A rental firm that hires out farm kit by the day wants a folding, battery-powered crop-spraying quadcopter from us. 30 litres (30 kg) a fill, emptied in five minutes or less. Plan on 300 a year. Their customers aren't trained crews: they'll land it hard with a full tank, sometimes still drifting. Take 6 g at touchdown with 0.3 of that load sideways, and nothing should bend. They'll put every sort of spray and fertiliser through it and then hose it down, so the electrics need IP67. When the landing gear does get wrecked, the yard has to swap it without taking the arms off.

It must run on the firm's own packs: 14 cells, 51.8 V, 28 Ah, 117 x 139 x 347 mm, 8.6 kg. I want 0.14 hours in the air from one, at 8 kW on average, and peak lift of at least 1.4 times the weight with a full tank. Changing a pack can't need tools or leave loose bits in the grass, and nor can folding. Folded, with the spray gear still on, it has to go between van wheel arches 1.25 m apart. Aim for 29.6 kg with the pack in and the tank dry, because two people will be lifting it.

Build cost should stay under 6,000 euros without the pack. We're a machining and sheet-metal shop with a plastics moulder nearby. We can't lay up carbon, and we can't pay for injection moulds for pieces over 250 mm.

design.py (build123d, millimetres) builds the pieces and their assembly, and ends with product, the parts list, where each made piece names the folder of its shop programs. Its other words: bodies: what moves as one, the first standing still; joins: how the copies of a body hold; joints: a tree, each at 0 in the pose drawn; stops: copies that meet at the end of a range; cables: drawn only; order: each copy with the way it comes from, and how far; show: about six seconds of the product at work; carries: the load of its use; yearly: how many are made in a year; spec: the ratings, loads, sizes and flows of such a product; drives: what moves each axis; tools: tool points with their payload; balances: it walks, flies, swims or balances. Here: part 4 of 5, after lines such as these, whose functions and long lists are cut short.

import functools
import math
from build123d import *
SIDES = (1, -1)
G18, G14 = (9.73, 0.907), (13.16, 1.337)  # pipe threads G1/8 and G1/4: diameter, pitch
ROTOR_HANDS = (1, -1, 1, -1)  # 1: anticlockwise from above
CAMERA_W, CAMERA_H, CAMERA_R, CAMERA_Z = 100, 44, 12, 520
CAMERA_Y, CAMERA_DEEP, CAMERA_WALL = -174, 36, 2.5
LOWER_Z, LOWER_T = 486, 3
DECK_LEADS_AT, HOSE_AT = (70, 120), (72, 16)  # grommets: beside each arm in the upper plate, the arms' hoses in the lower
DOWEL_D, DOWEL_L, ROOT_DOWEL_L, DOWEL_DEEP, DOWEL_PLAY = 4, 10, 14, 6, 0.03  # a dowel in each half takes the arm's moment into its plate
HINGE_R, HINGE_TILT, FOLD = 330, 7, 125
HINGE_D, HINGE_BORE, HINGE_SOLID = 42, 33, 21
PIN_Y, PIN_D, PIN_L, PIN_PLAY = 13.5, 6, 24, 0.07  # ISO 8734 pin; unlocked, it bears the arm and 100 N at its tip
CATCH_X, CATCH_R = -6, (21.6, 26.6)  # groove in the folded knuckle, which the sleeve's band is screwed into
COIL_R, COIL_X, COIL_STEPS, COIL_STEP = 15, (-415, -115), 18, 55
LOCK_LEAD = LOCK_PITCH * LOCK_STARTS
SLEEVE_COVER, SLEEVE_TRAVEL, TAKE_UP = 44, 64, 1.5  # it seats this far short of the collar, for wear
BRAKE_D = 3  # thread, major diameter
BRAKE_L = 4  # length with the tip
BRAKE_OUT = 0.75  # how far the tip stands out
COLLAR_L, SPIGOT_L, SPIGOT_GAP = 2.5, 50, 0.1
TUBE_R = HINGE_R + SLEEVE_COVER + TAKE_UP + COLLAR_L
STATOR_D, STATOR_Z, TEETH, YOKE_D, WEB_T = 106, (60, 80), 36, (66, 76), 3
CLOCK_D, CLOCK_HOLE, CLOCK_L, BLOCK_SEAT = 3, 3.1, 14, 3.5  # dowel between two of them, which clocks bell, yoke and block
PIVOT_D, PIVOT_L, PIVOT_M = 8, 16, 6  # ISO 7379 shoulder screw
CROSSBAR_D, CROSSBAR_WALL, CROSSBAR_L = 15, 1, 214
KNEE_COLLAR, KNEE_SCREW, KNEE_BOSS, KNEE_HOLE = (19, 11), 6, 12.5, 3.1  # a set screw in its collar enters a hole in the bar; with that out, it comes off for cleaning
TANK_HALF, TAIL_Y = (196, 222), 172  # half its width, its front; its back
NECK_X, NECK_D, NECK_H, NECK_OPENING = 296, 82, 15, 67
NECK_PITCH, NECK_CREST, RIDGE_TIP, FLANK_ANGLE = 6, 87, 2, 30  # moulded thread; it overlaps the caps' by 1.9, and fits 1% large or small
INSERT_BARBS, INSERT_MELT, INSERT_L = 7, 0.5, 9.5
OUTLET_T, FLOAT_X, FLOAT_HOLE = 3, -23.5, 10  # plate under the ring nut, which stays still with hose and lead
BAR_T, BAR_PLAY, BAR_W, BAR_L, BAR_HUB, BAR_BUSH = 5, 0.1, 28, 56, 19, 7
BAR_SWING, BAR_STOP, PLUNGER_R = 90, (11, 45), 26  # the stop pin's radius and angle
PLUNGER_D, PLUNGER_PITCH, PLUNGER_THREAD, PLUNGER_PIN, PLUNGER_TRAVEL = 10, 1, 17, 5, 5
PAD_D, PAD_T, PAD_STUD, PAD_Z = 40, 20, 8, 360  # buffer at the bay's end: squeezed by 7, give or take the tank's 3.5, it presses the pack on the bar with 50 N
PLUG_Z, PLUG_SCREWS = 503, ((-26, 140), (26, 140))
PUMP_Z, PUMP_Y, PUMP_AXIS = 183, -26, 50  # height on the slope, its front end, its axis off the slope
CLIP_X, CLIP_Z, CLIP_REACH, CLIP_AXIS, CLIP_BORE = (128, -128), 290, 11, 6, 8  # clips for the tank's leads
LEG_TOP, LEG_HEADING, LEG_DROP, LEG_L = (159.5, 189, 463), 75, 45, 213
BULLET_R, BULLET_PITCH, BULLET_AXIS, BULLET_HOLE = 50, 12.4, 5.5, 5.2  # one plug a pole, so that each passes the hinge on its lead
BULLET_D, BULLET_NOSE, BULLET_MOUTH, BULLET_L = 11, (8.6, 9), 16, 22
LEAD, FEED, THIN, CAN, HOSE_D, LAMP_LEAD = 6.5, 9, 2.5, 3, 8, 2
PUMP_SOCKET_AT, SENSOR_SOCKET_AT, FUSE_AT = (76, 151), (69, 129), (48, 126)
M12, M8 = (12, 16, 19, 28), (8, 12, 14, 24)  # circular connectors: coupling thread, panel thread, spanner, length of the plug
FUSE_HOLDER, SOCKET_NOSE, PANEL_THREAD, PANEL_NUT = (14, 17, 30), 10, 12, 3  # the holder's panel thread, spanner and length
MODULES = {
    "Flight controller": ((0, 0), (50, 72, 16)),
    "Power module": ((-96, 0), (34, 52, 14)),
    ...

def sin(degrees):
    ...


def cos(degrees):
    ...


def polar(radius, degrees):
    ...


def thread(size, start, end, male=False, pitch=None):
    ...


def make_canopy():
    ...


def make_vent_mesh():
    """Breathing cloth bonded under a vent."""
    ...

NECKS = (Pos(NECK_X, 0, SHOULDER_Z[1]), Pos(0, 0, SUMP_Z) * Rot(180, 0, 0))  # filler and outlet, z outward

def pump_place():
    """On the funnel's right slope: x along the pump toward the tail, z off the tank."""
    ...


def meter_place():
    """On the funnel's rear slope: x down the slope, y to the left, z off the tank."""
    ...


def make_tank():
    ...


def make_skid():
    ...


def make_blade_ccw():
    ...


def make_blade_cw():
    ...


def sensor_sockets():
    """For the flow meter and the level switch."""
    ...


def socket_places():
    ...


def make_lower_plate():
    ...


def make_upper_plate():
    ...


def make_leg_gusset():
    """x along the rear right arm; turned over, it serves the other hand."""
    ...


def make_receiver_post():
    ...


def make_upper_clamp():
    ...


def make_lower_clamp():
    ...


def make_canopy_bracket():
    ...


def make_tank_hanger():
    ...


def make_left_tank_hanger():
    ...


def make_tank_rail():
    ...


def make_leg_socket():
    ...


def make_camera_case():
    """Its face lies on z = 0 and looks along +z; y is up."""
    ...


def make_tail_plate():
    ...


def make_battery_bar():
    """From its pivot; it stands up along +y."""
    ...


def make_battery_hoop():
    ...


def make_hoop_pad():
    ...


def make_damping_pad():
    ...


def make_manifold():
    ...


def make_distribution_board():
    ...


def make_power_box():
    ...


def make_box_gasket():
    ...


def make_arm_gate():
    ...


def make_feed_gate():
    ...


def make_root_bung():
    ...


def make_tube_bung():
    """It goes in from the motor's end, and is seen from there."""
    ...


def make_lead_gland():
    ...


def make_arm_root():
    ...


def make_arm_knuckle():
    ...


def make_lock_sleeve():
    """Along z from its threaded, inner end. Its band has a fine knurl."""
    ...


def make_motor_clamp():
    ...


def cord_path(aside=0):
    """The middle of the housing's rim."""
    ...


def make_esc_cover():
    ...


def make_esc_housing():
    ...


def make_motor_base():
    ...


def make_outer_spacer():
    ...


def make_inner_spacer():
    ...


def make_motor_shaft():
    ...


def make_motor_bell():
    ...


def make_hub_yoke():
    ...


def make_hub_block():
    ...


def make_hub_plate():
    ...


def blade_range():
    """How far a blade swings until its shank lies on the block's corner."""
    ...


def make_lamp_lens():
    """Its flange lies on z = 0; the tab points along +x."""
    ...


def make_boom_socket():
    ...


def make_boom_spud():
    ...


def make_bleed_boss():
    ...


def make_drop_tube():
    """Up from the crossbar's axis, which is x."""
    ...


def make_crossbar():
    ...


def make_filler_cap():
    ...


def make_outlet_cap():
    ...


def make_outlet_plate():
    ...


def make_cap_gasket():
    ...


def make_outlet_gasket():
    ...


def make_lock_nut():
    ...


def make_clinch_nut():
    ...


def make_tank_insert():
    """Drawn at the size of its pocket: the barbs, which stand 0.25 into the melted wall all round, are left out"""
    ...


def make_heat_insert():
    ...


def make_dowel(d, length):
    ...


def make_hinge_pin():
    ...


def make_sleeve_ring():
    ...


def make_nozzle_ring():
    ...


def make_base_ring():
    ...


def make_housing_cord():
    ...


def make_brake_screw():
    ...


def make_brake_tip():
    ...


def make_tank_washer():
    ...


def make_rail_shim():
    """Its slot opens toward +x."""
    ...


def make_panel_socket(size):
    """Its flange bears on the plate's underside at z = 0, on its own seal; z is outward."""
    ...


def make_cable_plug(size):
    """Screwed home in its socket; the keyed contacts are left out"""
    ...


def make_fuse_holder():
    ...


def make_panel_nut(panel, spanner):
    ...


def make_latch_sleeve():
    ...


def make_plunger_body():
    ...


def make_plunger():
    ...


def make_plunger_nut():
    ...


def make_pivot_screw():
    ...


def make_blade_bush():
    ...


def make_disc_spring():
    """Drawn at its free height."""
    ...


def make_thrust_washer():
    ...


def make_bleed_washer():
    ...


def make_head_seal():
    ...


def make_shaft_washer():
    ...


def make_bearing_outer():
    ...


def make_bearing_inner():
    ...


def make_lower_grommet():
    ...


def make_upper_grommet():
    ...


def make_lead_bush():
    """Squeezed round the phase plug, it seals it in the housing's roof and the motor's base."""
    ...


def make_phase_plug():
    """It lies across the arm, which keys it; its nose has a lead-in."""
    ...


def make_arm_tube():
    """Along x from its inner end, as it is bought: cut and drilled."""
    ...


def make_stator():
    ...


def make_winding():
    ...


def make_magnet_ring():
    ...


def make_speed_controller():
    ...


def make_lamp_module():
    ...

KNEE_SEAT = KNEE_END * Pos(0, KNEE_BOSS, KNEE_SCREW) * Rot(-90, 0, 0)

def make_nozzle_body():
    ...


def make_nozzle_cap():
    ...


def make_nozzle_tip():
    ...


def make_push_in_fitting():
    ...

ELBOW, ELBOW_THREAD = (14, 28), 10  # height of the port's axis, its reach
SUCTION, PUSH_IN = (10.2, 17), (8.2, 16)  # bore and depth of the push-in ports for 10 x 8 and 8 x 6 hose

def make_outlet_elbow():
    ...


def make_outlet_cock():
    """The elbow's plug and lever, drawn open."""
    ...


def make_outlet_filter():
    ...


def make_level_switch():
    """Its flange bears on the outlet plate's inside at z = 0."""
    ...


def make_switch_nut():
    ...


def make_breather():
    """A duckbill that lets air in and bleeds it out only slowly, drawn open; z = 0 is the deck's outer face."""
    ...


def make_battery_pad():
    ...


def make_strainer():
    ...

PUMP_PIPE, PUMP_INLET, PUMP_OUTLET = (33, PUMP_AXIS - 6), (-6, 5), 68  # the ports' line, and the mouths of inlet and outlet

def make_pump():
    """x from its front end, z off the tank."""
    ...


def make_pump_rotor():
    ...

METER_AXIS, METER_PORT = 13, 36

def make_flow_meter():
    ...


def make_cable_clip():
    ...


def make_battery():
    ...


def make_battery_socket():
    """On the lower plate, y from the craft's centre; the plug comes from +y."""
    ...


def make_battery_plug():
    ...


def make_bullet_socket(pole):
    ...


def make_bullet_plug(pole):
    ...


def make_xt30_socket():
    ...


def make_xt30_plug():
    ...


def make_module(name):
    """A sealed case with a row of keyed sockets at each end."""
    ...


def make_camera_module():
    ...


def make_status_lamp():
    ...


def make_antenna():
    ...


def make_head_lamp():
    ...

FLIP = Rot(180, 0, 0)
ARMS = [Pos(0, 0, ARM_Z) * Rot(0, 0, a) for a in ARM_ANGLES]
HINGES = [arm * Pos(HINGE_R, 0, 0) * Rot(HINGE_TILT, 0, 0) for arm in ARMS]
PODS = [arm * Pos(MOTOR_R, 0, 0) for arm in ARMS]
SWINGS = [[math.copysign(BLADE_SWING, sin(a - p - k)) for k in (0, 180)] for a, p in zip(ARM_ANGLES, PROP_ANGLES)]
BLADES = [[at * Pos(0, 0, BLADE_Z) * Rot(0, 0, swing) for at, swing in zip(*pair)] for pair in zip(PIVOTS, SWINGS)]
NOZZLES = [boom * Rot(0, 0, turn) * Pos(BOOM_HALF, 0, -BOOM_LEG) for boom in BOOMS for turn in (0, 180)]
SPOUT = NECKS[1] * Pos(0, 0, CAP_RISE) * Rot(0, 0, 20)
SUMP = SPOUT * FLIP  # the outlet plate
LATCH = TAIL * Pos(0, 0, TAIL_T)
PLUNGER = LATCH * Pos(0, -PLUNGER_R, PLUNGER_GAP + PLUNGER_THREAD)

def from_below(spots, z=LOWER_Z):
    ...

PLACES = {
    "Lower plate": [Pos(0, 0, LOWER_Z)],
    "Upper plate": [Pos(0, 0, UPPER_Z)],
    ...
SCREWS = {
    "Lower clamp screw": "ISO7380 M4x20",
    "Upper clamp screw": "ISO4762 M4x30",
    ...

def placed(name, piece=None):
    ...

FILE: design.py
if __name__ == "__main__":
    assembly = Compound(children=[
        *placed("Lower plate", make_lower_plate()),  # Lower plate
        *placed("Upper plate", make_upper_plate()),  # Upper plate
        *placed("Lower clamp", make_lower_clamp()),  # Lower clamp
        *placed("Upper clamp", make_upper_clamp()),  # Upper clamp
        *placed("Leg gusset", make_leg_gusset()),  # Leg gusset
        *placed("Lower clamp screw"),  # Lower clamp screw
        *placed("Upper clamp screw"),  # Upper clamp screw
        *placed("Deck screw"),  # Deck screw
        *placed("Root dowel", make_dowel(DOWEL_D, ROOT_DOWEL_L)),  # Root dowel
        *placed("Frame dowel", make_dowel(DOWEL_D, DOWEL_L)),  # Frame dowel
        *placed("Lower grommet", make_lower_grommet()),  # Lower grommet
        *placed("Upper grommet", make_upper_grommet()),  # Upper grommet
        *placed("Canopy", make_canopy()),  # Canopy
        *placed("Vent mesh", make_vent_mesh()),  # Vent mesh
        *placed("Canopy bracket", make_canopy_bracket()),  # Canopy bracket
        *placed("Bracket screw"),  # Bracket screw
        *placed("Canopy screw"),  # Canopy screw
        *placed("Camera case", make_camera_case()),  # Camera case
        *placed("Camera module", make_camera_module()),  # Camera module
        *placed("Head lamp", make_head_lamp()),  # Head lamp
        *placed("Status lamp", make_status_lamp()),  # Status lamp
        *placed("Camera insert", make_heat_insert()),  # Camera insert
        *placed("Camera screw"),  # Camera screw
        *placed("Manifold", make_manifold()),  # Manifold
        *placed("Push-in fitting", make_push_in_fitting()),  # Push-in fitting
        *placed("Manifold screw"),  # Manifold screw
        *placed("Power box", make_power_box()),  # Power box
        *placed("Box insert", make_heat_insert()),  # Box insert
        *placed("Box gasket", make_box_gasket()),  # Box gasket
        *placed("Arm gate", make_arm_gate()),  # Arm gate
        *placed("Feed gate", make_feed_gate()),  # Feed gate
        *placed("Box screw"),  # Box screw
        *placed("Pump socket", make_panel_socket(M12)),  # Pump socket
        *placed("Pump socket nut", make_panel_nut(*M12[1:3])),  # Pump socket nut
        *placed("Pump plug", make_cable_plug(M12)),  # Pump plug
        *placed("Sensor socket", make_panel_socket(M8)),  # Sensor socket
        *placed("Sensor socket nut", make_panel_nut(*M8[1:3])),  # Sensor socket nut
        *placed("Sensor plug", make_cable_plug(M8)),  # Sensor plug
        *placed("Fuse holder", make_fuse_holder()),  # Fuse holder
        *placed("Fuse holder nut", make_panel_nut(*FUSE_HOLDER[:2])),  # Fuse holder nut
        *placed("Distribution board", make_distribution_board()),  # Distribution board
        *placed("Board screw"),  # Board screw
        *placed("Arm socket", make_bullet_socket(1)),  # Arm socket
        *placed("Arm plug", make_bullet_plug(1)),  # Arm plug
        *placed("Return socket", make_bullet_socket(-1)),  # Return socket
        *placed("Return plug", make_bullet_plug(-1)),  # Return plug
        *placed("Small socket", make_xt30_socket()),  # Small socket
        *placed("Small plug", make_xt30_plug()),  # Small plug
        *placed("Damping pad", make_damping_pad()),  # Damping pad
        *placed("Flight controller", make_module("Flight controller")),  # Flight controller
        *placed("Power module", make_module("Power module")),  # Power module
        *placed("Bus hub", make_module("Bus hub")),  # Bus hub
        *placed("Radio", make_module("Radio")),  # Radio
        *placed("Satellite receiver", make_module("Satellite receiver")),  # Satellite receiver
        *placed("Receiver post", make_receiver_post()),  # Receiver post
        *placed("Post insert", make_heat_insert()),  # Post insert
        *placed("Post screw"),  # Post screw
        *placed("Antenna", make_antenna()),  # Antenna
        *placed("Antenna screw"),  # Antenna screw
        *placed("Battery socket", make_battery_socket()),  # Battery socket
        *placed("Battery socket screw"),  # Battery socket screw
        *placed("Battery plug", make_battery_plug()),  # Battery plug
        *placed("Battery", make_battery()),  # Battery
        *placed("Battery pad", make_battery_pad()),  # Battery pad
        *placed("Battery hoop", make_battery_hoop()),  # Battery hoop
        *placed("Hoop pad", make_hoop_pad()),  # Hoop pad
        *placed("Hoop screw"),  # Hoop screw
        *placed("Battery bar", make_battery_bar()),  # Battery bar
        *placed("Tail plate", make_tail_plate()),  # Tail plate
        *placed("Tail washer", make_tank_washer()),  # Tail washer
        *placed("Tail screw"),  # Tail screw
        *placed("Latch stop", make_dowel(DOWEL_D, DOWEL_L)),  # Latch stop
        *placed("Latch sleeve", make_latch_sleeve()),  # Latch sleeve
        *placed("Latch screw"),  # Latch screw
        *placed("Plunger body", make_plunger_body()),  # Plunger body
        *placed("Plunger", make_plunger()),  # Plunger
        *placed("Plunger nut", make_plunger_nut()),  # Plunger nut
        *placed("Tank hanger", make_tank_hanger()),  # Tank hanger
        *placed("Left tank hanger", make_left_tank_hanger()),  # Left tank hanger
        *placed("Hanger screw"),  # Hanger screw
        *placed("Clinch nut", make_clinch_nut()),  # Clinch nut
        *placed("Tank rail", make_tank_rail()),  # Tank rail
        *placed("Rail shim", make_rail_shim()),  # Rail shim
        *placed("Rail bolt"),  # Rail bolt
        *placed("Tank", make_tank()),  # Tank
        *placed("Tank insert", make_tank_insert()),  # Tank insert
        *placed("Tank screw"),  # Tank screw
        *placed("Tank washer", make_tank_washer()),  # Tank washer
        *placed("Foot screw"),  # Foot screw
        *placed("Filler cap", make_filler_cap()),  # Filler cap
        *placed("Outlet cap", make_outlet_cap()),  # Outlet cap
        *placed("Outlet plate", make_outlet_plate()),  # Outlet plate
        *placed("Cap gasket", make_cap_gasket()),  # Cap gasket
        *placed("Outlet gasket", make_outlet_gasket()),  # Outlet gasket
        *placed("Breather", make_breather()),  # Breather
        *placed("Strainer", make_strainer()),  # Strainer
        *placed("Outlet elbow", make_outlet_elbow()),  # Outlet elbow
        *placed("Outlet cock", make_outlet_cock()),  # Outlet cock
        *placed("Outlet filter", make_outlet_filter()),  # Outlet filter
        *placed("Level switch", make_level_switch()),  # Level switch
        *placed("Switch nut", make_switch_nut()),  # Switch nut
        *placed("Pump", make_pump()),  # Pump
        *placed("Pump rotor", make_pump_rotor()),  # Pump rotor
        *placed("Flow meter", make_flow_meter()),  # Flow meter
        *placed("Cable clip", make_cable_clip()),  # Cable clip
        *placed("Skid", make_skid()),  # Skid
        *placed("Leg socket", make_leg_socket()),  # Leg socket
        *placed("Leg bolt"),  # Leg bolt
        *placed("Leg nut", make_lock_nut()),  # Leg nut
        *placed("Leg socket screw"),  # Leg socket screw
        *placed("Arm root", make_arm_root()),  # Arm root
        *placed("Arm knuckle", make_arm_knuckle()),  # Arm knuckle
        *placed("Hinge pin", make_hinge_pin()),  # Hinge pin
        *placed("Sleeve ring", make_sleeve_ring()),  # Sleeve ring
        *placed("Lock sleeve", make_lock_sleeve()),  # Lock sleeve
        *placed("Sleeve brake", make_brake_screw()),  # Sleeve brake
        *placed("Brake tip", make_brake_tip()),  # Brake tip
        *placed("Root bung", make_root_bung()),  # Root bung
        *placed("Tube bung", make_tube_bung()),  # Tube bung
        *placed("Lead gland", make_lead_gland()),  # Lead gland
        *placed("Arm tube", make_arm_tube()),  # Arm tube
        *placed("Tube key"),  # Tube key
        *placed("Motor clamp", make_motor_clamp()),  # Motor clamp
        *placed("Pinch screw"),  # Pinch screw
        *placed("Clamp stud"),  # Clamp stud
        *placed("Lamp module", make_lamp_module()),  # Lamp module
        *placed("Lamp stud"),  # Lamp stud
        *placed("Lamp lens", make_lamp_lens()),  # Lamp lens
        *placed("Lens screw"),  # Lens screw
        *placed("ESC cover", make_esc_cover()),  # ESC cover
        *placed("Head seal", make_head_seal()),  # Head seal
        *placed("Cover screw"),  # Cover screw
        *placed("Speed controller", make_speed_controller()),  # Speed controller
        *placed("ESC housing", make_esc_housing()),  # ESC housing
        *placed("Housing cord", make_housing_cord()),  # Housing cord
        *placed("Housing screw"),  # Housing screw
        *placed("Motor base", make_motor_base()),  # Motor base
        *placed("Base ring", make_base_ring()),  # Base ring
        *placed("Lead bush", make_lead_bush()),  # Lead bush
        *placed("Phase plug", make_phase_plug()),  # Phase plug
        *placed("Motor screw"),  # Motor screw
        *placed("Bearing outer ring", make_bearing_outer()),  # Bearing outer ring
        *placed("Bearing inner ring", make_bearing_inner()),  # Bearing inner ring
        *placed("Outer spacer", make_outer_spacer()),  # Outer spacer
        *placed("Inner spacer", make_inner_spacer()),  # Inner spacer
        *placed("Stator", make_stator()),  # Stator
        *placed("Winding", make_winding()),  # Winding
        *placed("Stator screw"),  # Stator screw
        *placed("Motor shaft", make_motor_shaft()),  # Motor shaft
        *placed("Shaft washer", make_shaft_washer()),  # Shaft washer
        *placed("Shaft screw"),  # Shaft screw
        *placed("Hub dowel", make_dowel(CLOCK_D, CLOCK_L)),  # Hub dowel
        *placed("Motor bell", make_motor_bell()),  # Motor bell
        *placed("Magnet ring", make_magnet_ring()),  # Magnet ring
        *placed("Hub yoke", make_hub_yoke()),  # Hub yoke
        *placed("Hub block", make_hub_block()),  # Hub block
        *placed("Hub plate", make_hub_plate()),  # Hub plate
        *placed("Hub screw"),  # Hub screw
        *placed("Thrust washer", make_thrust_washer()),  # Thrust washer
        *placed("Disc spring", make_disc_spring()),  # Disc spring
        *placed("Blade bush", make_blade_bush()),  # Blade bush
        *placed("Pivot screw", make_pivot_screw()),  # Pivot screw
        *placed("Blade CCW", make_blade_ccw()),  # Blade CCW
        *placed("Blade CW", make_blade_cw()),  # Blade CW
        *placed("Boom socket", make_boom_socket()),  # Boom socket
        *placed("Boom spud", make_boom_spud()),  # Boom spud
        *placed("Boom fitting", make_push_in_fitting()),  # Boom fitting
        *placed("Boom screw"),  # Boom screw
        *placed("Drop tube", make_drop_tube()),  # Drop tube
        *placed("Bleed boss", make_bleed_boss()),  # Bleed boss
        *placed("Bleed washer", make_bleed_washer()),  # Bleed washer
        *placed("Bleed screw"),  # Bleed screw
        *placed("Crossbar", make_crossbar()),  # Crossbar
        *placed("Nozzle body", make_nozzle_body()),  # Nozzle body
        *placed("Nozzle ring", make_nozzle_ring()),  # Nozzle ring
        *placed("Nozzle screw"),  # Nozzle screw
        *placed("Nozzle cap", make_nozzle_cap()),  # Nozzle cap
        *placed("Nozzle tip", make_nozzle_tip()),  # Nozzle tip
    ])


def of(name, group=None, groups=4):
    """The names of a piece's copies: all, or those of one arm (or of one of two sides)."""
    names = [f"{name}-{k + 1}" for k in range(len(PLACES[name]))]
    share = len(names) // groups
    return names if group is None else names[group * share : (group + 1) * share]


def one(name, group=0):
    return of(name)[group]


def blades_of(arm):
    return of("Blade CCW" if ROTOR_HANDS[arm] > 0 else "Blade CW", arm // 2, 2)


def spot(place, point=(0, 0, 0)):
    return [round(v, 3) + 0.0 for v in (place * Pos(*point)).position]


def way(place, direction=(0, 0, 1)):
    return [round(v, 6) + 0.0 for v in (place * Pos(*direction)).position - place.position]


def made(folder, material, finish, **more):
    return {"folder": folder, "material": material, "finish": finish, **more}


def bought(name, material, finish, grams, **more):
    return {"bought": name, "material": material, "finish": finish, "grams": grams, **more}


def tapped_at(size, depth, *places, pitch=None, start=0):
    return [thread(size, spot(at, (0, 0, -start)), spot(at, (0, 0, -depth)), pitch=pitch) for at in places]


AL7075, AL6061, SS316, EPDM = "aluminium 7075-T6", "aluminium 6061-T6", "stainless steel 316", "rubber EPDM"
BLACK, YELLOW, GREEN, STEEL, FLAKE = "black anodised", "#dcd23c paint", "#58c868 plastic", "stainless steel", "#26262a zinc flake"
PUMP = "diaphragm pump with brushless motor and controller, 44-61 V 150 W, 8 L/min at 0.4 MPa, bypass at 0.5 MPa, push-in ports"
COCK = "angle cock G1/4 with face seal, push-in port for 10 mm hose, polypropylene"
INDEX = "index plunger M10x1, pin 5, travel 5, no rest position"
FITTING = bought("push-in fitting G1/8, 8 mm tube, straight, 10 bar, acetal", "acetal (POM)", "black plastic", 5, threads=[thread(G18[0], (0, 0, 0), (0, 0, -6), True, G18[1])])
STATOR = "wound outrunner stator 106 x 20, 36 teeth, 90 KV, 52 V 105 A"
NOZZLE_TIP = "quarter-turn nozzle cap with flat fan tip 80-015, offset 8 degrees"
BRAKE = "set screw with nylon tip M3 x 4, socket 1.5"
HEAVY_WASHER = bought("heavy washer DIN 7349 M5, 15 x 2, stainless", "stainless steel 304", STEEL, 2.4)


def connector(kind, size, text, grams):
    """A sealed socket, its nut and its plug."""
    coupling, panel = size[:2]
    joint = ((0, 0, PANEL_NUT), (0, 0, SOCKET_NOSE))
    name = f"circular connector M{coupling}, {text}, IP67, panel socket with potted leads, seal and nut"
    return {
        f"{kind} socket": bought(name, "brass", "nickel", grams[0], threads=[thread(coupling, *joint, pitch=1), thread(panel, (0, 0, 0), (0, 0, -PANEL_THREAD), True, 1)]),
        f"{kind} socket nut": bought(f"panel nut M{panel}x1", "brass", "nickel", grams[1], threads=[thread(panel, (0, 0, 0), (0, 0, PANEL_NUT), pitch=1)]),
        f"{kind} plug": bought(f"circular connector M{coupling}, {text}, IP67, moulded cable plug with screw ring", "PA6", "black plastic", grams[2], threads=[thread(coupling, *joint, True, 1)]),
    }


PIECES = {
    "Lower plate": made("lower_plate", AL7075, BLACK),
    "Upper plate": made("upper_plate", AL7075, BLACK),
    "Lower clamp": made("lower_clamp", AL7075, BLACK),
    "Upper clamp": made("upper_clamp", AL7075, BLACK),
    "Leg gusset": made("leg_gusset", AL7075, BLACK),
    "Canopy": made("canopy", "ASA", "#d8d648 plastic"),
    "Vent mesh": made("vent_mesh", "fabric", "dark grey fabric", flexible=True),
    "Canopy bracket": made("canopy_bracket", "aluminium 5052-H32", BLACK),
    "Camera case": made("camera_case", "PA12", "black plastic"),
    "Receiver post": made("receiver_post", "PA12", "black plastic"),
    "Manifold": made("manifold", "acetal (POM)", "black plastic"),
    "Distribution board": made("distribution_board", "FR4", "black plastic"),
    "Damping pad": made("damping_pad", "foam", "black foam"),
    "Power box": made("power_box", "PA6-GF30 V0", "black plastic"),
    "Box gasket": made("box_gasket", "foam", "black foam"),
    "Arm gate": made("arm_gate", EPDM, "black rubber"),
    "Feed gate": made("feed_gate", EPDM, "black rubber"),
    "Root bung": made("root_bung", EPDM, "black rubber"),
    "Tube bung": made("tube_bung", EPDM, "black rubber"),
    "Lead gland": made("lead_gland", EPDM, "black rubber"),
    "Battery hoop": made("battery_hoop", "PA6-GF30", "black plastic"),
    "Hoop pad": made("hoop_pad", "foam", "black foam"),
    "Battery bar": made("battery_bar", AL7075, BLACK),
    "Tail plate": made("tail_plate", AL7075, BLACK),
    "Tank hanger": made("tank_hanger", AL6061, BLACK),
    "Left tank hanger": made("left_tank_hanger", AL6061, BLACK),
    "Tank rail": made("tank_rail", AL6061, BLACK),
    "Tank": made("tank", "HDPE", "#e4e4e4 plastic"),
    "Filler cap": made("filler_cap", "PP", GREEN),
    "Outlet cap": made("outlet_cap", "PP", GREEN),
    "Outlet plate": made("outlet_plate", "acetal (POM)", "black plastic"),
    "Cap gasket": made("cap_gasket", "foam", "black foam"),  # closed-cell EPDM
    "Outlet gasket": made("outlet_gasket", "foam", "black foam"),
    "Skid": made("skid", AL6061, "black paint"),
    "Leg socket": made("leg_socket", AL7075, BLACK),
    "Arm root": made("arm_root", AL7075, BLACK),
    "Arm knuckle": made("arm_knuckle", AL7075, BLACK),
    "Lock sleeve": made("lock_sleeve", AL7075, BLACK),
    "Motor clamp": made("motor_clamp", AL6061, YELLOW),
    "Lamp lens": made("lamp_lens", "PC", "#2c8c24 plastic"),
    "ESC cover": made("esc_cover", AL7075, YELLOW),
    "ESC housing": made("esc_housing", AL6061, YELLOW),
    "Motor base": made("motor_base", AL6061, YELLOW),
    "Outer spacer": made("outer_spacer", AL6061, "aluminium"),
    "Inner spacer": made("inner_spacer", "stainless steel 303", STEEL),
    "Motor shaft": made("motor_shaft", "stainless steel 420", STEEL),
    "Motor bell": made("motor_bell", AL6061, YELLOW),
    "Hub yoke": made("hub_yoke", AL7075, BLACK),
    "Hub block": made("hub_block", AL7075, "aluminium"),
    "Hub plate": made("hub_plate", AL7075, BLACK),
    "Boom socket": made("boom_socket", AL6061, BLACK),
    "Boom spud": made("boom_spud", SS316, "black paint"),
    "Bleed boss": made("bleed_boss", SS316, "black paint"),
    "Drop tube": made("drop_tube", SS316, "black paint"),
    "Crossbar": made("crossbar", SS316, "black paint"),
    **{name: {"bought": size, "finish": FLAKE} for name, size in SCREWS.items()},
    "Canopy screw": {"bought": SCREWS["Canopy screw"], "finish": YELLOW},

    **{name: {"bought": SCREWS[name], "material": "stainless steel 304", "finish": STEEL} for name in ("Tank screw", "Foot screw", "Tail screw", "Latch screw", "Manifold screw")},
    **{name: {"bought": SCREWS[name], "material": SS316, "finish": "blackened steel"} for name in ("Bleed screw", "Nozzle screw")},
    "Bleed washer": {"bought": "NYLON M3", "finish": "black plastic"},
    "Leg nut": {"bought": "ISO10511 M4", "finish": FLAKE},
    "Clinch nut": {"bought": "CLINCH M5"},
    "Camera insert": {"bought": "INSERT M3x6"},
    "Post insert": {"bought": "INSERT M3x6"},
    "Box insert": {"bought": "INSERT M3x6"},
    "Root dowel": {"bought": "ISO2338 4x14"},
    "Frame dowel": {"bought": "ISO2338 4x10"},
    "Hub dowel": {"bought": "ISO2338 3x14"},
    "Latch stop": {"bought": "ISO2338 4x10", "material": "stainless steel 303", "finish": STEEL},
    "Hinge pin": bought("hardened dowel pin 6 m6 x 24, steel, ISO 8734", "hardened steel, 60 HRC", "ground steel", 5.3),  # greased, and covered by the sleeve
    "Sleeve ring": {"bought": "ORING 37x2", "material": "rubber EPDM", "finish": "black rubber"},
    "Nozzle ring": {"bought": "ORING 10x1.5", "material": "rubber FKM", "finish": "black rubber"},
    "Base ring": {"bought": "ORING 34x1.5", "material": EPDM, "finish": "black rubber"},
    "Housing cord": bought(f"EPDM sealing cord 1.5, spliced to a ring {cord_path().length:.0f} long", EPDM, "black rubber", 0.9),
    "Sleeve brake": bought(BRAKE, "steel, 45H", "black steel", 0.11, threads=[thread(BRAKE_D, (0, 0, BRAKE_OUT), (0, 0, BRAKE_L), True)]),
    "Brake tip": bought(BRAKE, "pa66", "white nylon", 0.003),
    "Tank washer": HEAVY_WASHER,
    "Tail washer": HEAVY_WASHER,
    "Head seal": bought("bonded seal for M4, 7.2 x 4.1 x 1, stainless steel and EPDM", "stainless steel 304", STEEL, 0.15),
    "Rail shim": bought("slotted shim 20 x 20 x 1, slot 5.5, stainless", "stainless steel 304", STEEL, 2.5),
    "Bearing outer ring": {"bought": "BEARING 6902"},
    "Bearing inner ring": {"bought": "BEARING 6902"},
    "Shaft washer": bought("large washer ISO7093 M6, 18 x 1.6, stainless", "stainless steel 304", STEEL, 2.8),
    "Thrust washer": bought("shim washer 8.1 x 22 x 0.5, stainless", "stainless spring steel 301", STEEL, 1.3),
    "Disc spring": bought("disc spring DIN 2093 C, 16 x 8.2 x 0.4, 154 N, stainless", "stainless spring steel 301", STEEL, 0.47, flexible=True),
    "Blade bush": bought("wrapped composite bush 8 x 10 x 8", "mild steel strip with sintered bronze and PTFE lining", "tin-plated steel", 1.7),
    "Pivot screw": bought("shoulder screw 8 x 16, M6, ISO 7379, 12.9", "alloy steel 12.9", FLAKE, 13.5, threads=[thread(PIVOT_M, (0, 0, -2.6), (0, 0, -11), True)]),
    "Latch sleeve": bought("spacer sleeve 7 x 5.2 x 5.2, stainless", "stainless steel 303", STEEL, 0.7),
    "Plunger body": bought(INDEX, "stainless steel 303", STEEL, 10, threads=[thread(PLUNGER_D, (0, 0, -1), (0, 0, -PLUNGER_THREAD), True, PLUNGER_PITCH)]),
    "Plunger": bought(INDEX, "stainless steel pin with a PA6 knob", "black plastic", 10),
    "Plunger nut": {"bought": "ISO4035 M10x1", "material": "stainless steel 304", "finish": STEEL},
    "Tank insert": bought("headed heat-set insert M5 x 9.5, 7 over the barbs, for a hole of 6.5, brass", "brass", "brass", 1.6, threads=[thread(5, (0, 0, 0), (0, 0, -INSERT_L))]),
    "Battery pad": bought("cellular rubber buffer 40 x 20, EPDM sponge, with M5 x 8 stud", "foam", "black foam", 11, threads=[thread(5, (0, 0, 0), (0, 0, -PAD_STUD), True)]),
    **connector("Pump", M12, "4 pins, 250 V 4 A", (15, 3, 12)),
    **connector("Sensor", M8, "3 pins, 60 V 3 A", (7, 1.5, 5)),
    "Fuse holder": bought("sealed panel fuse holder 5 x 20, IP67, with potted leads and a 5 A 250 V DC ceramic fuse", "PA6", "black plastic", 9, threads=[thread(FUSE_HOLDER[0], (0, 0, 0), (0, 0, -PANEL_THREAD), True, 1)]),
    "Fuse holder nut": bought("panel nut M14x1", "PA6", "black plastic", 0.5, threads=[thread(FUSE_HOLDER[0], (0, 0, 0), (0, 0, PANEL_NUT), pitch=1)]),
    "Lower grommet": bought("snap-in rubber cable bush, hole 20, bore 15, plate 3", "rubber", "black rubber", 2),
    "Upper grommet": bought("snap-in rubber cable bush, hole 20, bore 15, plate 2.5", "rubber", "black rubber", 2),
    "Lead bush": bought("flanged oval silicone rubber sealing bush 28.4 x 11.4 x 10", "rubber", "black rubber", 1),
    "Phase plug": bought("three-pole bullet plug, 120 A, with crimped click-in contacts and wire seals", "PA6", "black plastic", 16),
    "Push-in fitting": FITTING,
    "Boom fitting": FITTING,
    "Outlet elbow": bought(COCK, "PP", "#d8d8d0 plastic", 9, threads=[thread(G14[0], (0, 0, 0), (0, 0, -ELBOW_THREAD), True, G14[1])]),
    "Outlet cock": bought(COCK, "PP", "#d8d8d0 plastic", 3),
    "Outlet filter": bought("suction filter G1/4, 26 x 30, 50 mesh", "PP", "white plastic", 5, threads=[thread(G14[0], (0, 0, 0), (0, 0, 7), pitch=G14[1])]),
    "Breather": bought("snap-in duckbill breather with 0.4 bleed, EPDM, hole 8, wall 3.5", "rubber EPDM", "#d8d8d8 rubber", 0.5),
    "Strainer": bought("filler strainer basket 65 x 70, 30 mesh", "PP", "black plastic", 24),
    "Level switch": bought("float level switch M10, polypropylene, 5 V reed, with seal", "PP", "white plastic", 10, threads=[thread(FLOAT_HOLE, (0, 0, 0), (0, 0, -11), True, 1.5)]),
    "Switch nut": bought("plastic nut M10", "PP", "white plastic", 1, threads=[thread(FLOAT_HOLE, (0, 0, 0), (0, 0, 5), pitch=1.5)]),
    "Pump": bought(PUMP, "PA6-GF30", "black plastic", 545),
    "Pump rotor": bought(PUMP, "steel", STEEL, 140),
    "Flow meter": bought("turbine flow meter 0.3-10 L/min, 5 V, push-in ports for 8 mm hose", "acetal (POM)", "black plastic", 40),
    "Cable clip": bought("nylon P-clip 8 mm, 12 wide, M5, black", "PA6", "black plastic", 1),
    "Nozzle body": bought("twin Y nozzle body with anti-drip valve, 100 mesh tip strainers and angled plug-in inlet for 15 x 13 tube", "PA6-GF30", "black plastic", 42, threads=tapped_at(3, KNEE_BOSS - CROSSBAR_D / 2 - 0.2, KNEE_SEAT)),
    "Nozzle cap": bought(NOZZLE_TIP, "acetal (POM)", "#1c6ce0 plastic", 6),
    "Nozzle tip": bought(NOZZLE_TIP, "acetal (POM)", "black plastic", 1),
    "Arm tube": bought("carbon fibre tube 45 x 41 x 535", "carbon fibre", "black plastic", 220),
    "Blade CCW": bought("folding propeller blade for a 900 rotor, anticlockwise, carbon nylon", "PA6-GF30", "#5c5c5c plastic", 98),
    "Blade CW": bought("folding propeller blade for a 900 rotor, clockwise, carbon nylon", "PA6-GF30", "#5c5c5c plastic", 98),
    "Stator": bought(STATOR, "electrical steel M270-35A", "dark grey steel", 430),
    "Winding": bought(STATOR, "copper", "copper", 210),
    "Magnet ring": bought("outrunner motor rotor ring 116 x 107 x 22, 42 magnets", "steel", "nickel", 225),
    "Speed controller": bought("potted FOC speed controller 14S, 61 V 120 A, with motor socket", "aluminium", "black plastic", 140),
    "Lamp module": bought("potted LED arm lamp 12 V 2 W", "PC", "white plastic", 14),
    "Head lamp": bought("sealed LED spot lamp 14 mm, 12 V 3 W", "aluminium", "chrome", 10),
    "Status lamp": bought("sealed LED status bar 40 x 3, 5 V", "PC", "#9a9a9a plastic", 2),
    "Camera module": bought("sealed FPV camera 1920 x 1080, 12 V 2 W", "aluminium", "#26262e plastic", 30),
    "Flight controller": bought("agricultural flight controller with inertial unit and barometer, 5 V 5 W", "aluminium", "dark grey paint", 87),
    "Power module": bought("power module 14S to 5 V 3 A and 12 V 3 A", "aluminium", "black paint", 45),
    "Bus hub": bought("CAN bus hub, 12 ports, 12 V", "ABS", "black plastic", 40),
    "Radio": bought("sealed 2.4 GHz control and video radio without fan, IP67, 12 V 8 W", "aluminium", "black paint", 75),
    "Antenna": bought("2.4 GHz sleeve dipole antenna with M4 foot and SMA lead", "TPE", "black rubber", 12, threads=tapped_at(4, 7, FLIP)),
    "Satellite receiver": bought("GNSS receiver with compass and patch antenna, 5 V", "ABS", "white plastic", 45),
    "Arm socket": bought("single-pole 7 mm bullet board socket, angled, female, 150 A", "PA6", "red plastic", 9),
    "Arm plug": bought("single-pole 7 mm bullet cable plug, male, 150 A", "PA6", "red plastic", 7),
    "Return socket": bought("single-pole 7 mm bullet board socket, angled, male, 150 A", "PA6", "black plastic", 9),
    "Return plug": bought("single-pole 7 mm bullet cable plug, female, 150 A", "PA6", "black plastic", 7),
    "Small socket": bought("XT30U board socket, 15 A", "PA6", "#e8b010 plastic", 1),
    "Small plug": bought("XT30U cable plug, 15 A", "PA6", "#e8b010 plastic", 1),
    "Battery socket": bought("anti-spark battery socket with foot, 250 A, 500 A peak", "PA6", "black plastic", 65, threads=tapped_at(4, 9, *from_below(PLUG_SCREWS, 0))),
    "Battery plug": bought("anti-spark battery plug, 250 A, 500 A peak", "PA6", "black plastic", 55),
    "Battery": bought("lithium-polymer battery 14S 51.8 V 28 Ah with protection board, 500 A fuse and thermistor", "ABS", "#28282a plastic", 8600),
}

FOLDING = ("Arm knuckle", "Arm tube", "Tube key", "Motor clamp", "Pinch screw", "Clamp stud", "Lamp module", "Lamp stud", "Lamp lens", "Lens screw", "ESC cover", "Head seal", "Cover screw", "Speed controller", "ESC housing", "Housing screw", "Motor base", "Base ring", "Motor screw", "Lead bush", "Phase plug", "Bearing outer ring", "Outer spacer", "Stator", "Winding", "Stator screw", "Boom socket", "Boom fitting", "Boom screw", "Drop tube", "Bleed washer", "Bleed screw", "Crossbar", "Nozzle body", "Nozzle cap", "Nozzle tip", "Tube bung", "Lead gland", "Housing cord", "Boom spud", "Bleed boss", "Nozzle ring", "Nozzle screw")
SPINNING = ("Motor shaft", "Bearing inner ring", "Inner spacer", "Shaft washer", "Shaft screw", "Hub dowel", "Motor bell", "Magnet ring", "Hub yoke", "Hub block", "Hub plate", "Hub screw", "Thrust washer", "Disc spring", "Pivot screw")
UNSCREW, CAUGHT, WORN = (360 * travel / LOCK_LEAD for travel in (-SLEEVE_TRAVEL, CATCH_X - SLEEVE_COVER, TAKE_UP))

BODIES = {
    "frame": ["Lower plate-1"],
    "pump shaft": ["Pump rotor-1"],
    "cap": ["Filler cap-1", "Cap gasket-1"],
    "cock": ["Outlet cock-1"],
    "latch": ["Battery bar-1", "Plunger body-1", "Plunger nut-1"],
    "plunger": ["Plunger-1"],
}
JOINTS = [
    {"name": "pump", "type": "hinge", "on": "frame", "moves": "pump shaft", "at": spot(pump_place(), (96, 0, PUMP_AXIS)), "axis": [0, 1, 0]},
    {"name": "filler", "type": "screw", "on": "frame", "moves": "cap", "at": spot(NECKS[0], (0, 0, NECK_H / 2)), "axis": [0, 0, 1], "pitch": NECK_PITCH, "range": [0, 720], "comes_out": True, "holds_by": ["Cap gasket-1", "Tank-1"]},
    {"name": "cock", "type": "hinge", "on": "frame", "moves": "cock", "at": spot(SPOUT, (0, 0, ELBOW[0])), "axis": way(SPOUT), "range": [0, 90], "holds_by": ["Outlet cock-1", "Outlet elbow-1"]},
    {"name": "latch", "type": "hinge", "on": "frame", "moves": "latch", "at": spot(LATCH, (0, 0, BAR_T / 2)), "axis": way(LATCH), "range": [0, BAR_SWING], "after": {"plunger": PLUNGER_TRAVEL}, "holds_by": ["Plunger-1", "Tail plate-1"]},
    {"name": "plunger", "type": "slide", "on": "latch", "moves": "plunger", "at": spot(PLUNGER), "axis": way(PLUNGER), "range": [0, PLUNGER_TRAVEL]},
]
DRIVES = [{"joint": "pump", "by": ["Pump-1", "Pump rotor-1"], "rated": 0.4, "peak": 0.6, "speed": 18000}]  # 8 L/min at 3.7 bar are 49 W in the liquid, a third of its 150 W
STOPS = [{"joint": "latch", "at": at, "between": ["Battery bar-1", "Latch stop-1"]} for at in (0, BAR_SWING)]
JOINS = [
    *[[copy, "Canopy-1", "glue"] for copy in of("Vent mesh")],
    *[[copy, "Camera case-1", "glue"] for copy in ["Camera module-1", "Status lamp-1", *of("Head lamp")]],
    *[[copy, case, "press"] for name, case in (("Camera insert", "Camera case-1"), ("Post insert", "Receiver post-1"), ("Box insert", "Power box-1"), ("Tank insert", "Tank-1")) for copy in of(name)],  # knurled and melted in
    *[[copy, f"{deck} plate-1", "snap"] for deck in ("Lower", "Upper") for copy in of(f"{deck} grommet")],
    *[[copy, "Distribution board-1", "solder"] for copy in of("Arm socket") + of("Return socket") + of("Small socket")],
    *[[plug, socket, "press"] for kind in ("Arm", "Return", "Small", "Battery") for plug, socket in zip(of(f"{kind} plug"), of(f"{kind} socket"))],  # held by their sprung contacts
    ["Flight controller-1", "Damping pad-1", "glue"],  # foam tape, as for the other modules
    ["Satellite receiver-1", "Receiver post-1", "glue"],
    *[[f"{name}-1", "Upper plate-1", "glue"] for name in ("Damping pad", "Power module", "Bus hub", "Radio")],
    *[[copy, clamp, "press"] for copy, clamp in zip(of("Root dowel") + of("Frame dowel"), of("Lower clamp")[0::2] + of("Lower clamp")[1::2] + of("Upper clamp"))],
    ["Latch stop-1", "Tail plate-1", "press"],
    *[[copy, "Power box-1", "press"] for copy in of("Arm gate") + of("Feed gate")],
    ["Box gasket-1", "Power box-1", "glue"],  # self-adhesive, as are the hoops' pads
    *[[pad, hoop, "glue"] for pad, hoop in zip(of("Hoop pad"), of("Battery hoop"))],
    *[[copy, ("Tank hanger-1", "Left tank hanger-1")[k // 2], "press"] for k, copy in enumerate(of("Clinch nut"))],
    ["Strainer-1", "Tank-1", "rests"],
    ["Breather-1", "Tank-1", "snap"],
    ["Cap gasket-1", "Filler cap-1", "press"],
]
for i in range(4):
    n, ahead = i + 1, (i + 1) % 4 + 1  # an arm folds right home once the one ahead of it has started
    BODIES |= {
        f"sleeve {n}": of("Lock sleeve", i) + of("Sleeve brake", i) + of("Brake tip", i),
        f"arm {n}": [copy for name in FOLDING for copy in of(name, i)],
        f"rotor {n}": [copy for name in SPINNING for copy in of(name, i)],
        **{f"blade {n}{k}": [copy, bush] for k, copy, bush in zip("ab", blades_of(i), of("Blade bush", i))},
    }
    JOINTS += [
        {"name": f"lock {n}", "type": "screw", "on": "frame", "moves": f"sleeve {n}", "at": spot(HINGES[i], (-75, 0, 0)), "axis": way(HINGES[i], (1, 0, 0)), "pitch": LOCK_LEAD, "range": [UNSCREW, WORN], "holds_by": [one("Sleeve ring", i), one("Lock sleeve", i)]},
        {"name": f"fold {n}", "type": "hinge", "on": "frame", "moves": f"arm {n}", "at": spot(HINGES[i], (0, PIN_Y, 0)), "axis": way(HINGES[i]), "range": [0, FOLD], "after": {f"lock {n}": UNSCREW, f"lock {ahead}": UNSCREW, f"fold {ahead}": 20}, "holds_by": [one("Lock sleeve", i), one("Arm knuckle", i)]},  # the sleeve holds it, open and folded
        {"name": f"rotor {n}", "type": "hinge", "on": f"arm {n}", "moves": f"rotor {n}", "at": spot(PODS[i], (0, 0, sum(STATOR_Z) / 2)), "axis": [0, 0, ROTOR_HANDS[i]]},
    ]
    DRIVES += [{"joint": f"rotor {n}", "by": [one("Stator", i), one("Magnet ring", i)], "rated": 7.5, "peak": 11, "speed": 22200}]  # 21 kPa of shear in the air gap are 7.5 N m; hover takes 3.8 empty and 7.1 full; 11 N m at 3700 rpm lift 245 N
    STOPS += [
        {"joint": f"lock {n}", "at": WORN, "between": [one("Lock sleeve", i), one("Arm knuckle", i)]},
        {"joint": f"lock {n}", "at": UNSCREW, "between": [one("Lock sleeve", i), of("Lower clamp", i)[1]]},
        *[{"joint": f"fold {n}", "at": at, "between": [one("Arm knuckle", i), one("Arm root", i)]} for at in (0, FOLD)],
    ]
    for k, copy, bush, washer, at, swing in zip("ab", blades_of(i), of("Blade bush", i), of("Thrust washer", i)[1::2], BLADES[i], SWINGS[i]):
        ends = [round(s * blade_range() - swing, 1) for s in (-1, 1)]
        JOINTS += [{"name": f"blade {n}{k}", "type": "hinge", "on": f"rotor {n}", "moves": f"blade {n}{k}", "at": spot(at), "axis": [0, 0, 1], "range": ends, "holds_by": [washer, copy]}]  # spinning draws it straight
        STOPS += [{"joint": f"blade {n}{k}", "at": end, "between": [copy, one("Hub block", i)]} for end in ends]
        JOINS += [[bush, copy, "press"]]
    JOINS += [
        [one("Hinge pin", i), one("Arm root", i), "press"],
        [one("Sleeve brake", i), one("Lock sleeve", i), "glue"],  # set to a drag of 0.5 N m, and held there by thread locker
        [one("Arm tube", i), one("Arm knuckle", i), "glue"],
        [one("Motor clamp", i), one("Arm tube", i), "clamp"],
        [one("Speed controller", i), one("ESC cover", i), "glue"],  # heat-conducting adhesive
        *[[copy, one("Motor base", i), "glue"] for copy in of("Bearing outer ring", i)],  # a sliding fit with retaining compound, shut in between lip and housing
        *[[copy, one("Motor shaft", i), "press"] for copy in of("Bearing inner ring", i)],
        [one("Lead bush", i), one("Motor base", i), "press"],
        [one("Phase plug", i), one("Lead bush", i), "press"],
        [one("Hub dowel", i), one("Motor shaft", i), "glue"],  # retaining compound
        [one("Motor bell", i), one("Motor shaft", i), "press"],
        [one("Magnet ring", i), one("Motor bell", i), "glue"],
        *[[one("Drop tube", i), one(name, i), "weld"] for name in ("Boom spud", "Bleed boss", "Crossbar")],  # TIG, purged and fused right through; the spud's seam is dressed flush
        [one("Boom socket", i), one("Drop tube", i), "glue"],  # epoxy, on the dry side
        *[[one(rubber, i), one(seat_of, i), "press"] for rubber, seat_of in (("Root bung", "Arm root"), ("Tube bung", "Arm tube"), ("Lead gland", "ESC cover"))],
        *[[copy, of("Nozzle body", i)[k // 2], "press"] for k, copy in enumerate(of("Nozzle cap", i))],  # a quarter-turn bayonet on a gasket
    ]


def put(copies, toward=None, travel=30):
    step = {"put": [copies] if isinstance(copies, str) else list(copies)}
    return step | ({"from": list(toward), "travel": travel} if toward else {})


def along_axes(name, travel=30, copies=None, sign=1):
    """Each copy comes in along its own axis; those that come the same way go in together."""
    ways = {}
    for copy in copies or of(name):
        ways.setdefault(tuple(way(PLACES[name][of(name).index(copy)], (0, 0, sign))), []).append(copy)
    return [put(group, toward, travel) for toward, group in ways.items()]


def unit(name, steps, toward, travel, **more):
    return [{"group": name, "steps": steps}, put(f"@{name}", toward, travel) | more]


ABOVE, BELOW, FRONT, REAR = (0, 0, 1), (0, 0, -1), (0, -1, 0), (0, 1, 0)


def shim_path(at):
    """Off the rail's end, down under the hanger, into the bay and out of its back."""
    return [[round(40 * v, 2) for v in way(at, (-1, 0, 0))], [0, 0, -35], [math.copysign(50, -at.position.X), 0, 0], [0, 400, 0]]


def motor_steps(i):
    mine = lambda name: of(name, i)
    bearing = lambda k: [mine("Bearing outer ring")[k], mine("Bearing inner ring")[k]]
    return [
        put(mine("Motor base")),
        put(bearing(1), BELOW, 40),
        put(mine("Outer spacer"), BELOW),
        put(mine("Inner spacer"), BELOW),
        put(bearing(0), BELOW),
        put(mine("Stator") + mine("Winding"), ABOVE, 35),
        put(mine("Stator screw"), ABOVE, 35),
        put(mine("Motor shaft"), ABOVE, 40),
        put(mine("Hub dowel"), ABOVE),
        put(mine("Shaft washer"), BELOW),
        put(mine("Shaft screw"), BELOW),
        put(mine("Base ring"), BELOW),
        put(mine("ESC housing"), BELOW),
        put(mine("Head seal")[4:], BELOW),
        put(mine("Motor screw"), BELOW),
        put(mine("Lead bush"), BELOW),
        put(mine("Phase plug"), BELOW),
        put(mine("Housing cord"), BELOW),
        *unit(f"bell {i + 1}", [put(mine("Motor bell")), put(mine("Magnet ring"), BELOW)], ABOVE, 45),
    ]


def arm_steps(i):
    mine = lambda name: of(name, i)
    out, back = way(ARMS[i], (1, 0, 0)), way(ARMS[i], (-1, 0, 0))
    return [
        put(mine("Arm root")),
        put(mine("Sleeve ring"), back, 200),
        put(mine("Arm knuckle"), out),
        put(mine("Hinge pin"), way(HINGES[i]), 40),
        put(mine("Lock sleeve"), back, 280) | {"lead": LOCK_LEAD, "at": spot(HINGES[i])},
        put(mine("Sleeve brake") + mine("Brake tip"), way(PLACES["Sleeve brake"][i])),
        put(mine("Arm tube"), out, 60),
        put(mine("Root bung"), back),
        put(mine("Tube bung"), out, 120),
        *along_axes("Tube key", copies=mine("Tube key")),
        put(mine("Motor clamp"), out, 100),
        *along_axes("Clamp stud", copies=mine("Clamp stud")),
        *along_axes("Pinch screw", copies=mine("Pinch screw")),
        put(mine("Lamp module"), out),
        *along_axes("Lamp stud", copies=mine("Lamp stud")),
        put(mine("Lamp lens"), out),
        put(mine("Lens screw"), out),
        put(mine("ESC cover"), ABOVE),
        put(mine("Head seal")[:4], ABOVE),
        put(mine("Cover screw"), ABOVE),
        put(mine("Lead gland"), ABOVE),
        put(mine("Speed controller"), ABOVE),
        *unit(f"motor {i + 1}", motor_steps(i), ABOVE, 30),
        put(mine("Housing screw"), BELOW, 70),
    ]


def boom_steps(i):
    mine = lambda name: of(name, i)
    return [
        put(mine("Drop tube")),
        put(mine("Crossbar"), BELOW),
        put(mine("Boom spud"), ABOVE),
        *along_axes("Bleed boss", copies=mine("Bleed boss")),
        put(mine("Boom socket"), ABOVE, 80),
        put(mine("Boom fitting"), ABOVE),
        *along_axes("Bleed washer", copies=mine("Bleed washer")),
        *along_axes("Bleed screw", copies=mine("Bleed screw")),
        *[step for copy, seal, at in zip(mine("Nozzle body"), mine("Nozzle ring"), NOZZLES[2 * i :]) for step in unit(copy.lower(), [put(copy), put(seal, way(at, (-1, 0, 0)))], way(at, (1, 0, 0)), 30)],
        *along_axes("Nozzle screw", copies=mine("Nozzle screw")),
        *[put([cap, tip], way(PLACES["Nozzle cap"][4 * i + k])) for k, (cap, tip) in enumerate(zip(mine("Nozzle cap"), mine("Nozzle tip")))],
    ]


def propeller_steps(i):
    washers = of("Thrust washer", i)
    blades = [step for k, copy, bush in zip("ab", blades_of(i), of("Blade bush", i)) for step in unit(f"blade {i + 1}{k}", [put(copy), put(bush, ABOVE)], ABOVE, 30)]
    first, last = (of("Hub block", i), washers[0::2]), (washers[1::2], of("Disc spring", i), of("Hub plate", i), of("Pivot screw", i))
    return [put(of("Hub yoke", i)), *[put(copies, ABOVE) for copies in first], *blades, *[put(copies, ABOVE) for copies in last]]


def skid_steps(side):
    mine = lambda name: of(name, side, 2)
    ends = [way(at, (-cos(LEG_DROP), 0, sin(LEG_DROP))) for at in socket_places()[2 * side : 2 * side + 2]]
    return [put(mine("Skid")), *[put(copy, end, 40) for copy, end in zip(mine("Leg socket"), ends)], *along_axes("Leg bolt", 40, mine("Leg bolt")), *along_axes("Leg nut", 10, mine("Leg nut"))]


TAIL_STEPS = [
    put("Tail plate-1"),
    put("Latch stop-1", REAR),
    *unit("manifold", [put("Manifold-1"), *along_axes("Push-in fitting")], REAR, 30),
    put(of("Manifold screw"), FRONT),
    put("Latch sleeve-1", REAR),
    *unit("bar", [put("Battery bar-1"), put("Plunger nut-1", REAR), put(["Plunger body-1", "Plunger-1"], REAR, 40)], REAR, 30),
    put("Latch screw-1", REAR),
]

TANK_STEPS = [
    put("Tank-1"),
    *along_axes("Tank insert"),
    put("Breather-1", ABOVE),
    put("Battery pad-1", REAR),
    put(of("Tank rail"), ABOVE, 40),
    put(["Pump-1", "Pump rotor-1"], way(pump_place())),
    put("Flow meter-1", way(meter_place())),
    put(of("Cable clip"), REAR),
    *along_axes("Tank washer"),
    *along_axes("Tank screw"),
    *along_axes("Foot screw"),
    *unit("outlet", [put("Outlet plate-1"), put("Outlet gasket-1", ABOVE, 50), put("Level switch-1", ABOVE), put("Switch nut-1", BELOW), put(["Outlet elbow-1", "Outlet cock-1"], BELOW), put("Outlet filter-1", ABOVE)], BELOW, 50),
    put("Outlet cap-1", BELOW, 50) | {"lead": NECK_PITCH, "at": spot(NECKS[1])},
    put("Strainer-1", ABOVE, 80),
    *unit("filler", [put("Filler cap-1"), put("Cap gasket-1", BELOW)], ABOVE, 30, lead=NECK_PITCH, at=spot(NECKS[0])),
]

ORDER = [
    put("Lower plate-1"),
    put(of("Lower grommet"), ABOVE),
    put(of("Lower clamp"), ABOVE),
    put(of("Root dowel") + of("Frame dowel")[:4], ABOVE),
    put(of("Leg gusset"), BELOW),
    put(of("Lower clamp screw"), BELOW),
    *[step for k, name in enumerate(("Tank hanger", "Left tank hanger")) for step in unit(f"hanger {k + 1}", [put(of(name)), *along_axes("Clinch nut", copies=of("Clinch nut", k, 2))], BELOW, 30)],
    put(of("Hanger screw"), BELOW, 40),
    put(of("Pump socket") + of("Sensor socket") + of("Fuse holder"), BELOW, 40),
    put(of("Pump socket nut") + of("Sensor socket nut") + of("Fuse holder nut"), ABOVE, 40),
    *unit("power box", [put("Power box-1"), *along_axes("Box insert")], ABOVE, 60),
    put(of("Box screw"), BELOW),
    *[step for hoop, pad in zip(of("Battery hoop"), of("Hoop pad")) for step in unit(hoop.lower(), [put(hoop), put(pad, BELOW)], BELOW, 30)],
    put(of("Hoop screw"), BELOW, 40),
    *unit("board", [put("Distribution board-1"), put(of("Arm socket") + of("Return socket") + of("Small socket"), ABOVE)], ABOVE, 30),
    put(of("Board screw"), ABOVE),
    put(of("Small plug"), ABOVE),
    put(of("Canopy bracket") + of("Antenna"), ABOVE),
    put(of("Bracket screw") + of("Antenna screw"), BELOW),
    *unit("camera", [put("Camera case-1"), put(of("Camera insert"), BELOW), put("Status lamp-1", REAR, 45), put(["Camera module-1", *of("Head lamp")], REAR, 45)], ABOVE, 60),
    put(of("Camera screw"), BELOW),
    put("Battery socket-1", ABOVE),
    put(of("Battery socket screw"), BELOW),
    *unit("tank", TANK_STEPS, BELOW, 60),
    *[put(copy) | {"path": shim_path(at)} for copy, at in zip(of("Rail shim"), PLACES["Rail shim"])],
    *along_axes("Rail bolt"),
    put(of("Pump plug") + of("Sensor plug"), BELOW, 15),
    *[step for k, s in enumerate(SIDES) for step in unit(f"skid {k + 1}", skid_steps(k), (s, 0, 0), 260)],
    put(of("Leg socket screw"), ABOVE),
    *[step for i in range(4) for step in unit(f"arm {i + 1}", arm_steps(i), ABOVE, 60)],
    *[put([one("Arm plug", i), one("Return plug", i)], way(ARMS[i], (1, 0, 0)), 10) for i in range(4)],
    put(of("Arm gate") + of("Feed gate"), ABOVE),
    put("Box gasket-1", ABOVE),
    put(of("Upper clamp"), ABOVE),
    put(of("Upper clamp screw"), ABOVE, 45),
    put(of("Frame dowel")[4:], ABOVE),
    *unit("deck", [put("Upper plate-1"), *unit("post", [put("Receiver post-1"), put(of("Post insert"), BELOW)], ABOVE, 30), put(of("Post screw"), BELOW)], ABOVE, 30),
    put(of("Deck screw"), ABOVE),
    put(of("Upper grommet"), ABOVE),
    put("Damping pad-1", ABOVE),
    put([f"{name}-1" for name in MODULES], ABOVE),
    *unit("canopy", [put("Canopy-1"), put(of("Vent mesh"), BELOW, 100)], ABOVE, 110),
    *along_axes("Canopy screw"),
    *[step for i in range(4) for step in unit(f"boom {i + 1}", boom_steps(i), BELOW, 30)],  # each hose is drawn down, and pushed home before its boom goes up
    *[put(of("Boom screw", i)) | {"path": [[0, 0, -40], [round(200 * v, 1) for v in way(ARMS[i], (0, 1, 0))]]} for i in range(4)],
    *[step for i in range(4) for step in unit(f"propeller {i + 1}", propeller_steps(i), ABOVE, 30)],
    put(of("Hub screw"), ABOVE, 45),
    put("Battery-1", REAR, 400),
    *unit("tail", TAIL_STEPS, REAR, 30),
    put(of("Tail washer"), REAR),
    put(of("Tail screw"), REAR),
    put("Battery plug-1", REAR),
]


def cable(d, finish, *corners, bend=3.1):
    """A lead or hose through (body, point) corners, each rounded to a radius of so many diameters."""
    points = [Vector(*p) for _, p in corners]
    legs = [(b - a).normalized() for a, b in zip(points, points[1:])]
    stops = [(corners[0][0], points[0], legs[0])]
    for (body, _), p, a, b in zip(corners[1:], points[1:], legs, legs[1:]):
        reach = bend * d * math.tan(math.radians(a.get_angle(b)) / 2)
        stops += [(body, p - a * reach, a), (body, p + b * reach, b)] if reach > 1 else [(body, p, (a + b).normalized())]
    stops.append((corners[-1][0], points[-1], legs[-1]))
    return {"d": d, "finish": finish, "through": [[body, [round(v, 2) for v in p], [round(v, 4) for v in t]] for body, p, t in stops]}


def fixed(*points):
    return [("frame", p) for p in points]


def on(body, place, *points):
    return [(body, spot(place, p)) for p in points]


def through_hinge(i, y, z):
    """Through the root and the knuckle, y and z off the arm's axis."""
    return [*on("frame", HINGES[i], (-60, y, z), (-HINGE_SOLID, y, z)), *on(f"arm {i + 1}", HINGES[i], (HINGE_SOLID, y, z), (TUBE_R - HINGE_R + SPIGOT_L, y, z))]


def coiled(i, start):
    """Through an arm's tube, from an angle off +y."""
    x0, x1 = COIL_X
    return on(f"arm {i + 1}", PODS[i], *[(x0 + (x1 - x0) * k / COIL_STEPS, *polar(COIL_R, start + COIL_STEP * k)) for k in range(COIL_STEPS + 1)])


# Supply rails
#   51.8 V (58.8 full), 198 A in hover, 425 A peak: battery, 4 AWG pair, anti-spark plug (the isolator), 4 AWG pair, distribution board.
#     Each speed controller: two 150 A bullet plugs, 8 AWG pair, 49 A in hover, 105 A peak; it also feeds its arm lamp.
#     Each stator: three-pole 120 A plug in the controller's socket, three 8 AWG phase leads, 68 A in hover, 105 A peak.
#     Pump: 10 A fuse on the board, XT30, 18 AWG pair, 5 A fuse in its holder, M12 socket and plug, 3 A. Power module: 5 A fuse, XT30, 18 AWG pair, 1 A.
#     Board, bullet plugs and XT30s lie in the sealed power box. Gate and root bung grip each arm's leads before the hinge, tube bung and gland behind the service loop.
#   12 V 3 A, power module: bus hub, head lamps, radio, and from the radio the camera.
#   5 V 3 A, power module: flight controller, and from it the satellite receiver, status lamp, flow meter and level switch.
# Grey leads, and black ones without a red partner, are sheathed, with two to six cores; the phase leads are single.
# Signals: flight controller to bus hub, and one CAN lead from there to each speed controller; PWM lead to the pump's socket; a coaxial lead to each antenna.
#   Flow meter and level switch each have an M8 socket and plug.
# Plus and minus lie side by side throughout; what field is left at the compass is taken off by the currents that the controllers report.
# Liquid: at 8 L/min the sixteen tips take 2.2 bar, and valves, meter and hoses 1.5 more. The hoses are polyurethane, 10 x 8 and 8 x 5,
#   in push-in ports throughout, and no joint lies in the frame. At the hinges leads and hose wear a braid, which is left out
# The motors are sensorless and have no brakes. There is no wired stop: the handset disarms them over the radio.
RED, WIRE, SIGNAL, HOSE = "red rubber", "black rubber", "grey rubber", "#d0d8d8 plastic"
PLUG_END, CLIP_Y = BULLET_R + BULLET_MOUTH + BULLET_L, TAIL_Y + CLIP_AXIS
SOCKET_BACK, FUSE_BACK = LOWER_Z + PANEL_THREAD, LOWER_Z + FUSE_HOLDER[2]
PUMP_END = lambda y, z: on("frame", pump_place(), (175, y, PUMP_AXIS + z), (140, y, PUMP_AXIS + z))
METER_OUT, BLOCK_IN = spot(meter_place(), (0, METER_PORT - PUSH_IN[1], METER_AXIS)), spot(PLACES["Push-in fitting"][4], (0, 0, 3))


def down_the_tail(at, size, out, clip):
    """From a plug under the frame, out of the bay at a height, and down through the clip at that x."""
    x, y = at
    return fixed((x, y, LOWER_Z - SOCKET_NOSE - size[3]), (x, y, out), (x, CLIP_Y + 8, out - 4), (clip, CLIP_Y, out - 45), (clip, CLIP_Y, 255))


def over_the_deck(side, x, y, socket):
    """From one of the flight controller's rear sockets through the upper plate's grommet."""
    gx, gy = side * DECK_LEADS_AT[0] + x, DECK_LEADS_AT[1] + y
    return fixed((socket, 37.5, 558), (socket, 51, 564 + x), (gx, gy - 40, 564 + x), (gx, gy, 564 + x), (gx, gy, 534))


CABLES = [
    cable(10, HOSE, *on("frame", SPOUT, (ELBOW[1] - SUCTION[1], 0, ELBOW[0]), (ELBOW[1] + 30, 0, ELBOW[0])), *on("frame", pump_place(), (PUMP_INLET[0], -108, PUMP_PIPE[1]), (PUMP_INLET[0], PUMP_INLET[1] + SUCTION[1], PUMP_PIPE[1])), bend=6),
    cable(8, HOSE, *on("frame", pump_place(), (PUMP_OUTLET - PUSH_IN[1], *PUMP_PIPE), (METER_OUT[1] - PUMP_Y, *PUMP_PIPE)), *on("frame", meter_place(), (0, PUSH_IN[1] - METER_PORT, METER_AXIS))),
    cable(8, HOSE, *fixed(METER_OUT, (0, *METER_OUT[1:]), (0, METER_OUT[1], 126), (*BLOCK_IN[:2], 126), BLOCK_IN)),
    cable(3, SIGNAL, *over_the_deck(1, -1.6, 1.6, 5.5), *fixed((*SENSOR_SOCKET_AT, 518), (*SENSOR_SOCKET_AT, SOCKET_BACK))),  # flow meter
    cable(3, SIGNAL, *down_the_tail(SENSOR_SOCKET_AT, M8, 410, CLIP_X[0] - 2.5), *on("frame", meter_place(), (-30, -24, 19), (-11, -11, 19))),
    cable(3, SIGNAL, *over_the_deck(1, 1.6, 1.6, 16.5), *fixed((PUMP_SOCKET_AT[0] + 2, PUMP_SOCKET_AT[1] - 3, 518), (PUMP_SOCKET_AT[0] + 2, PUMP_SOCKET_AT[1] - 3, SOCKET_BACK))),  # pump
    cable(THIN, RED, *fixed((FUSE_AT[0], FUSE_AT[1] + 2, FUSE_BACK), (FUSE_AT[0], FUSE_AT[1] + 2, 528), (PUMP_SOCKET_AT[0] - 3, PUMP_SOCKET_AT[1], 528), (PUMP_SOCKET_AT[0] - 3, PUMP_SOCKET_AT[1], SOCKET_BACK))),
    cable(5, WIRE, *down_the_tail(PUMP_SOCKET_AT, M12, 430, CLIP_X[0] + 1.5), *PUMP_END(0, 0)),
    cable(3, SIGNAL, *over_the_deck(-1, 0, 2.5, -16.5), *fixed((*sensor_sockets()[1], 518), (*sensor_sockets()[1], SOCKET_BACK))),  # level switch
    cable(3, SIGNAL, *down_the_tail(sensor_sockets()[1], M8, 436, CLIP_X[1]), *fixed((-62, 78, 62)), *on("frame", SUMP, (FLOAT_X, 0, OUTLET_T - 27), (FLOAT_X, 0, OUTLET_T - 11))),
    cable(3, SIGNAL, *fixed((-5.5, 37.5, 558), (0, 71.5, 555))),  # radio
    cable(3, SIGNAL, *fixed((5.5, -37.5, 558), (5.5, -49, 562), (37, -54, 567), (37, -66, 590), (26, -66, 590))),  # satellite receiver
    cable(2, SIGNAL, *fixed((-10, CAMERA_Y + CAMERA_WALL + 5, 537), (-10, -128, 537), (-10, -128, 563), (-37, -96, 563), (-37, -50, 563), (-5.5, -47, 563), (-5.5, -37.5, 558))),  # status lamp
    cable(3, SIGNAL, *fixed((16.5, -37.5, 558), (16.5, -49, 558), (85, -49, 552), (85, -31.5, 552))),  # bus hub
    cable(3, WIRE, *fixed((-16.5, -37.5, 558), (-16.5, -49, 558), (-90.5, -49, 552), (-90.5, -27.5, 552))),  # 5 V and 12 V to the flight controller
    cable(3, WIRE, *fixed((-90.5, 27.5, 552), (-90.5, 44, 549), (85, 44, 549), (85, 31.5, 552))),  # 12 V to the bus hub
    cable(3, SIGNAL, *fixed((0, CAMERA_Y + 28, CAMERA_Z), (0, -128, CAMERA_Z), (0, -128, 570), (-41, -96, 570), (-41, -40, 570), (-11, 48, 570), (-11, 58, 555), (-11, 71.5, 555))),  # camera
    cable(2.5, WIRE, *fixed((-90.5, 27.5, 553), (-90.5, 60, 552), (-22, 58, 555), (-22, 71.5, 555))),  # 12 V to the radio
]
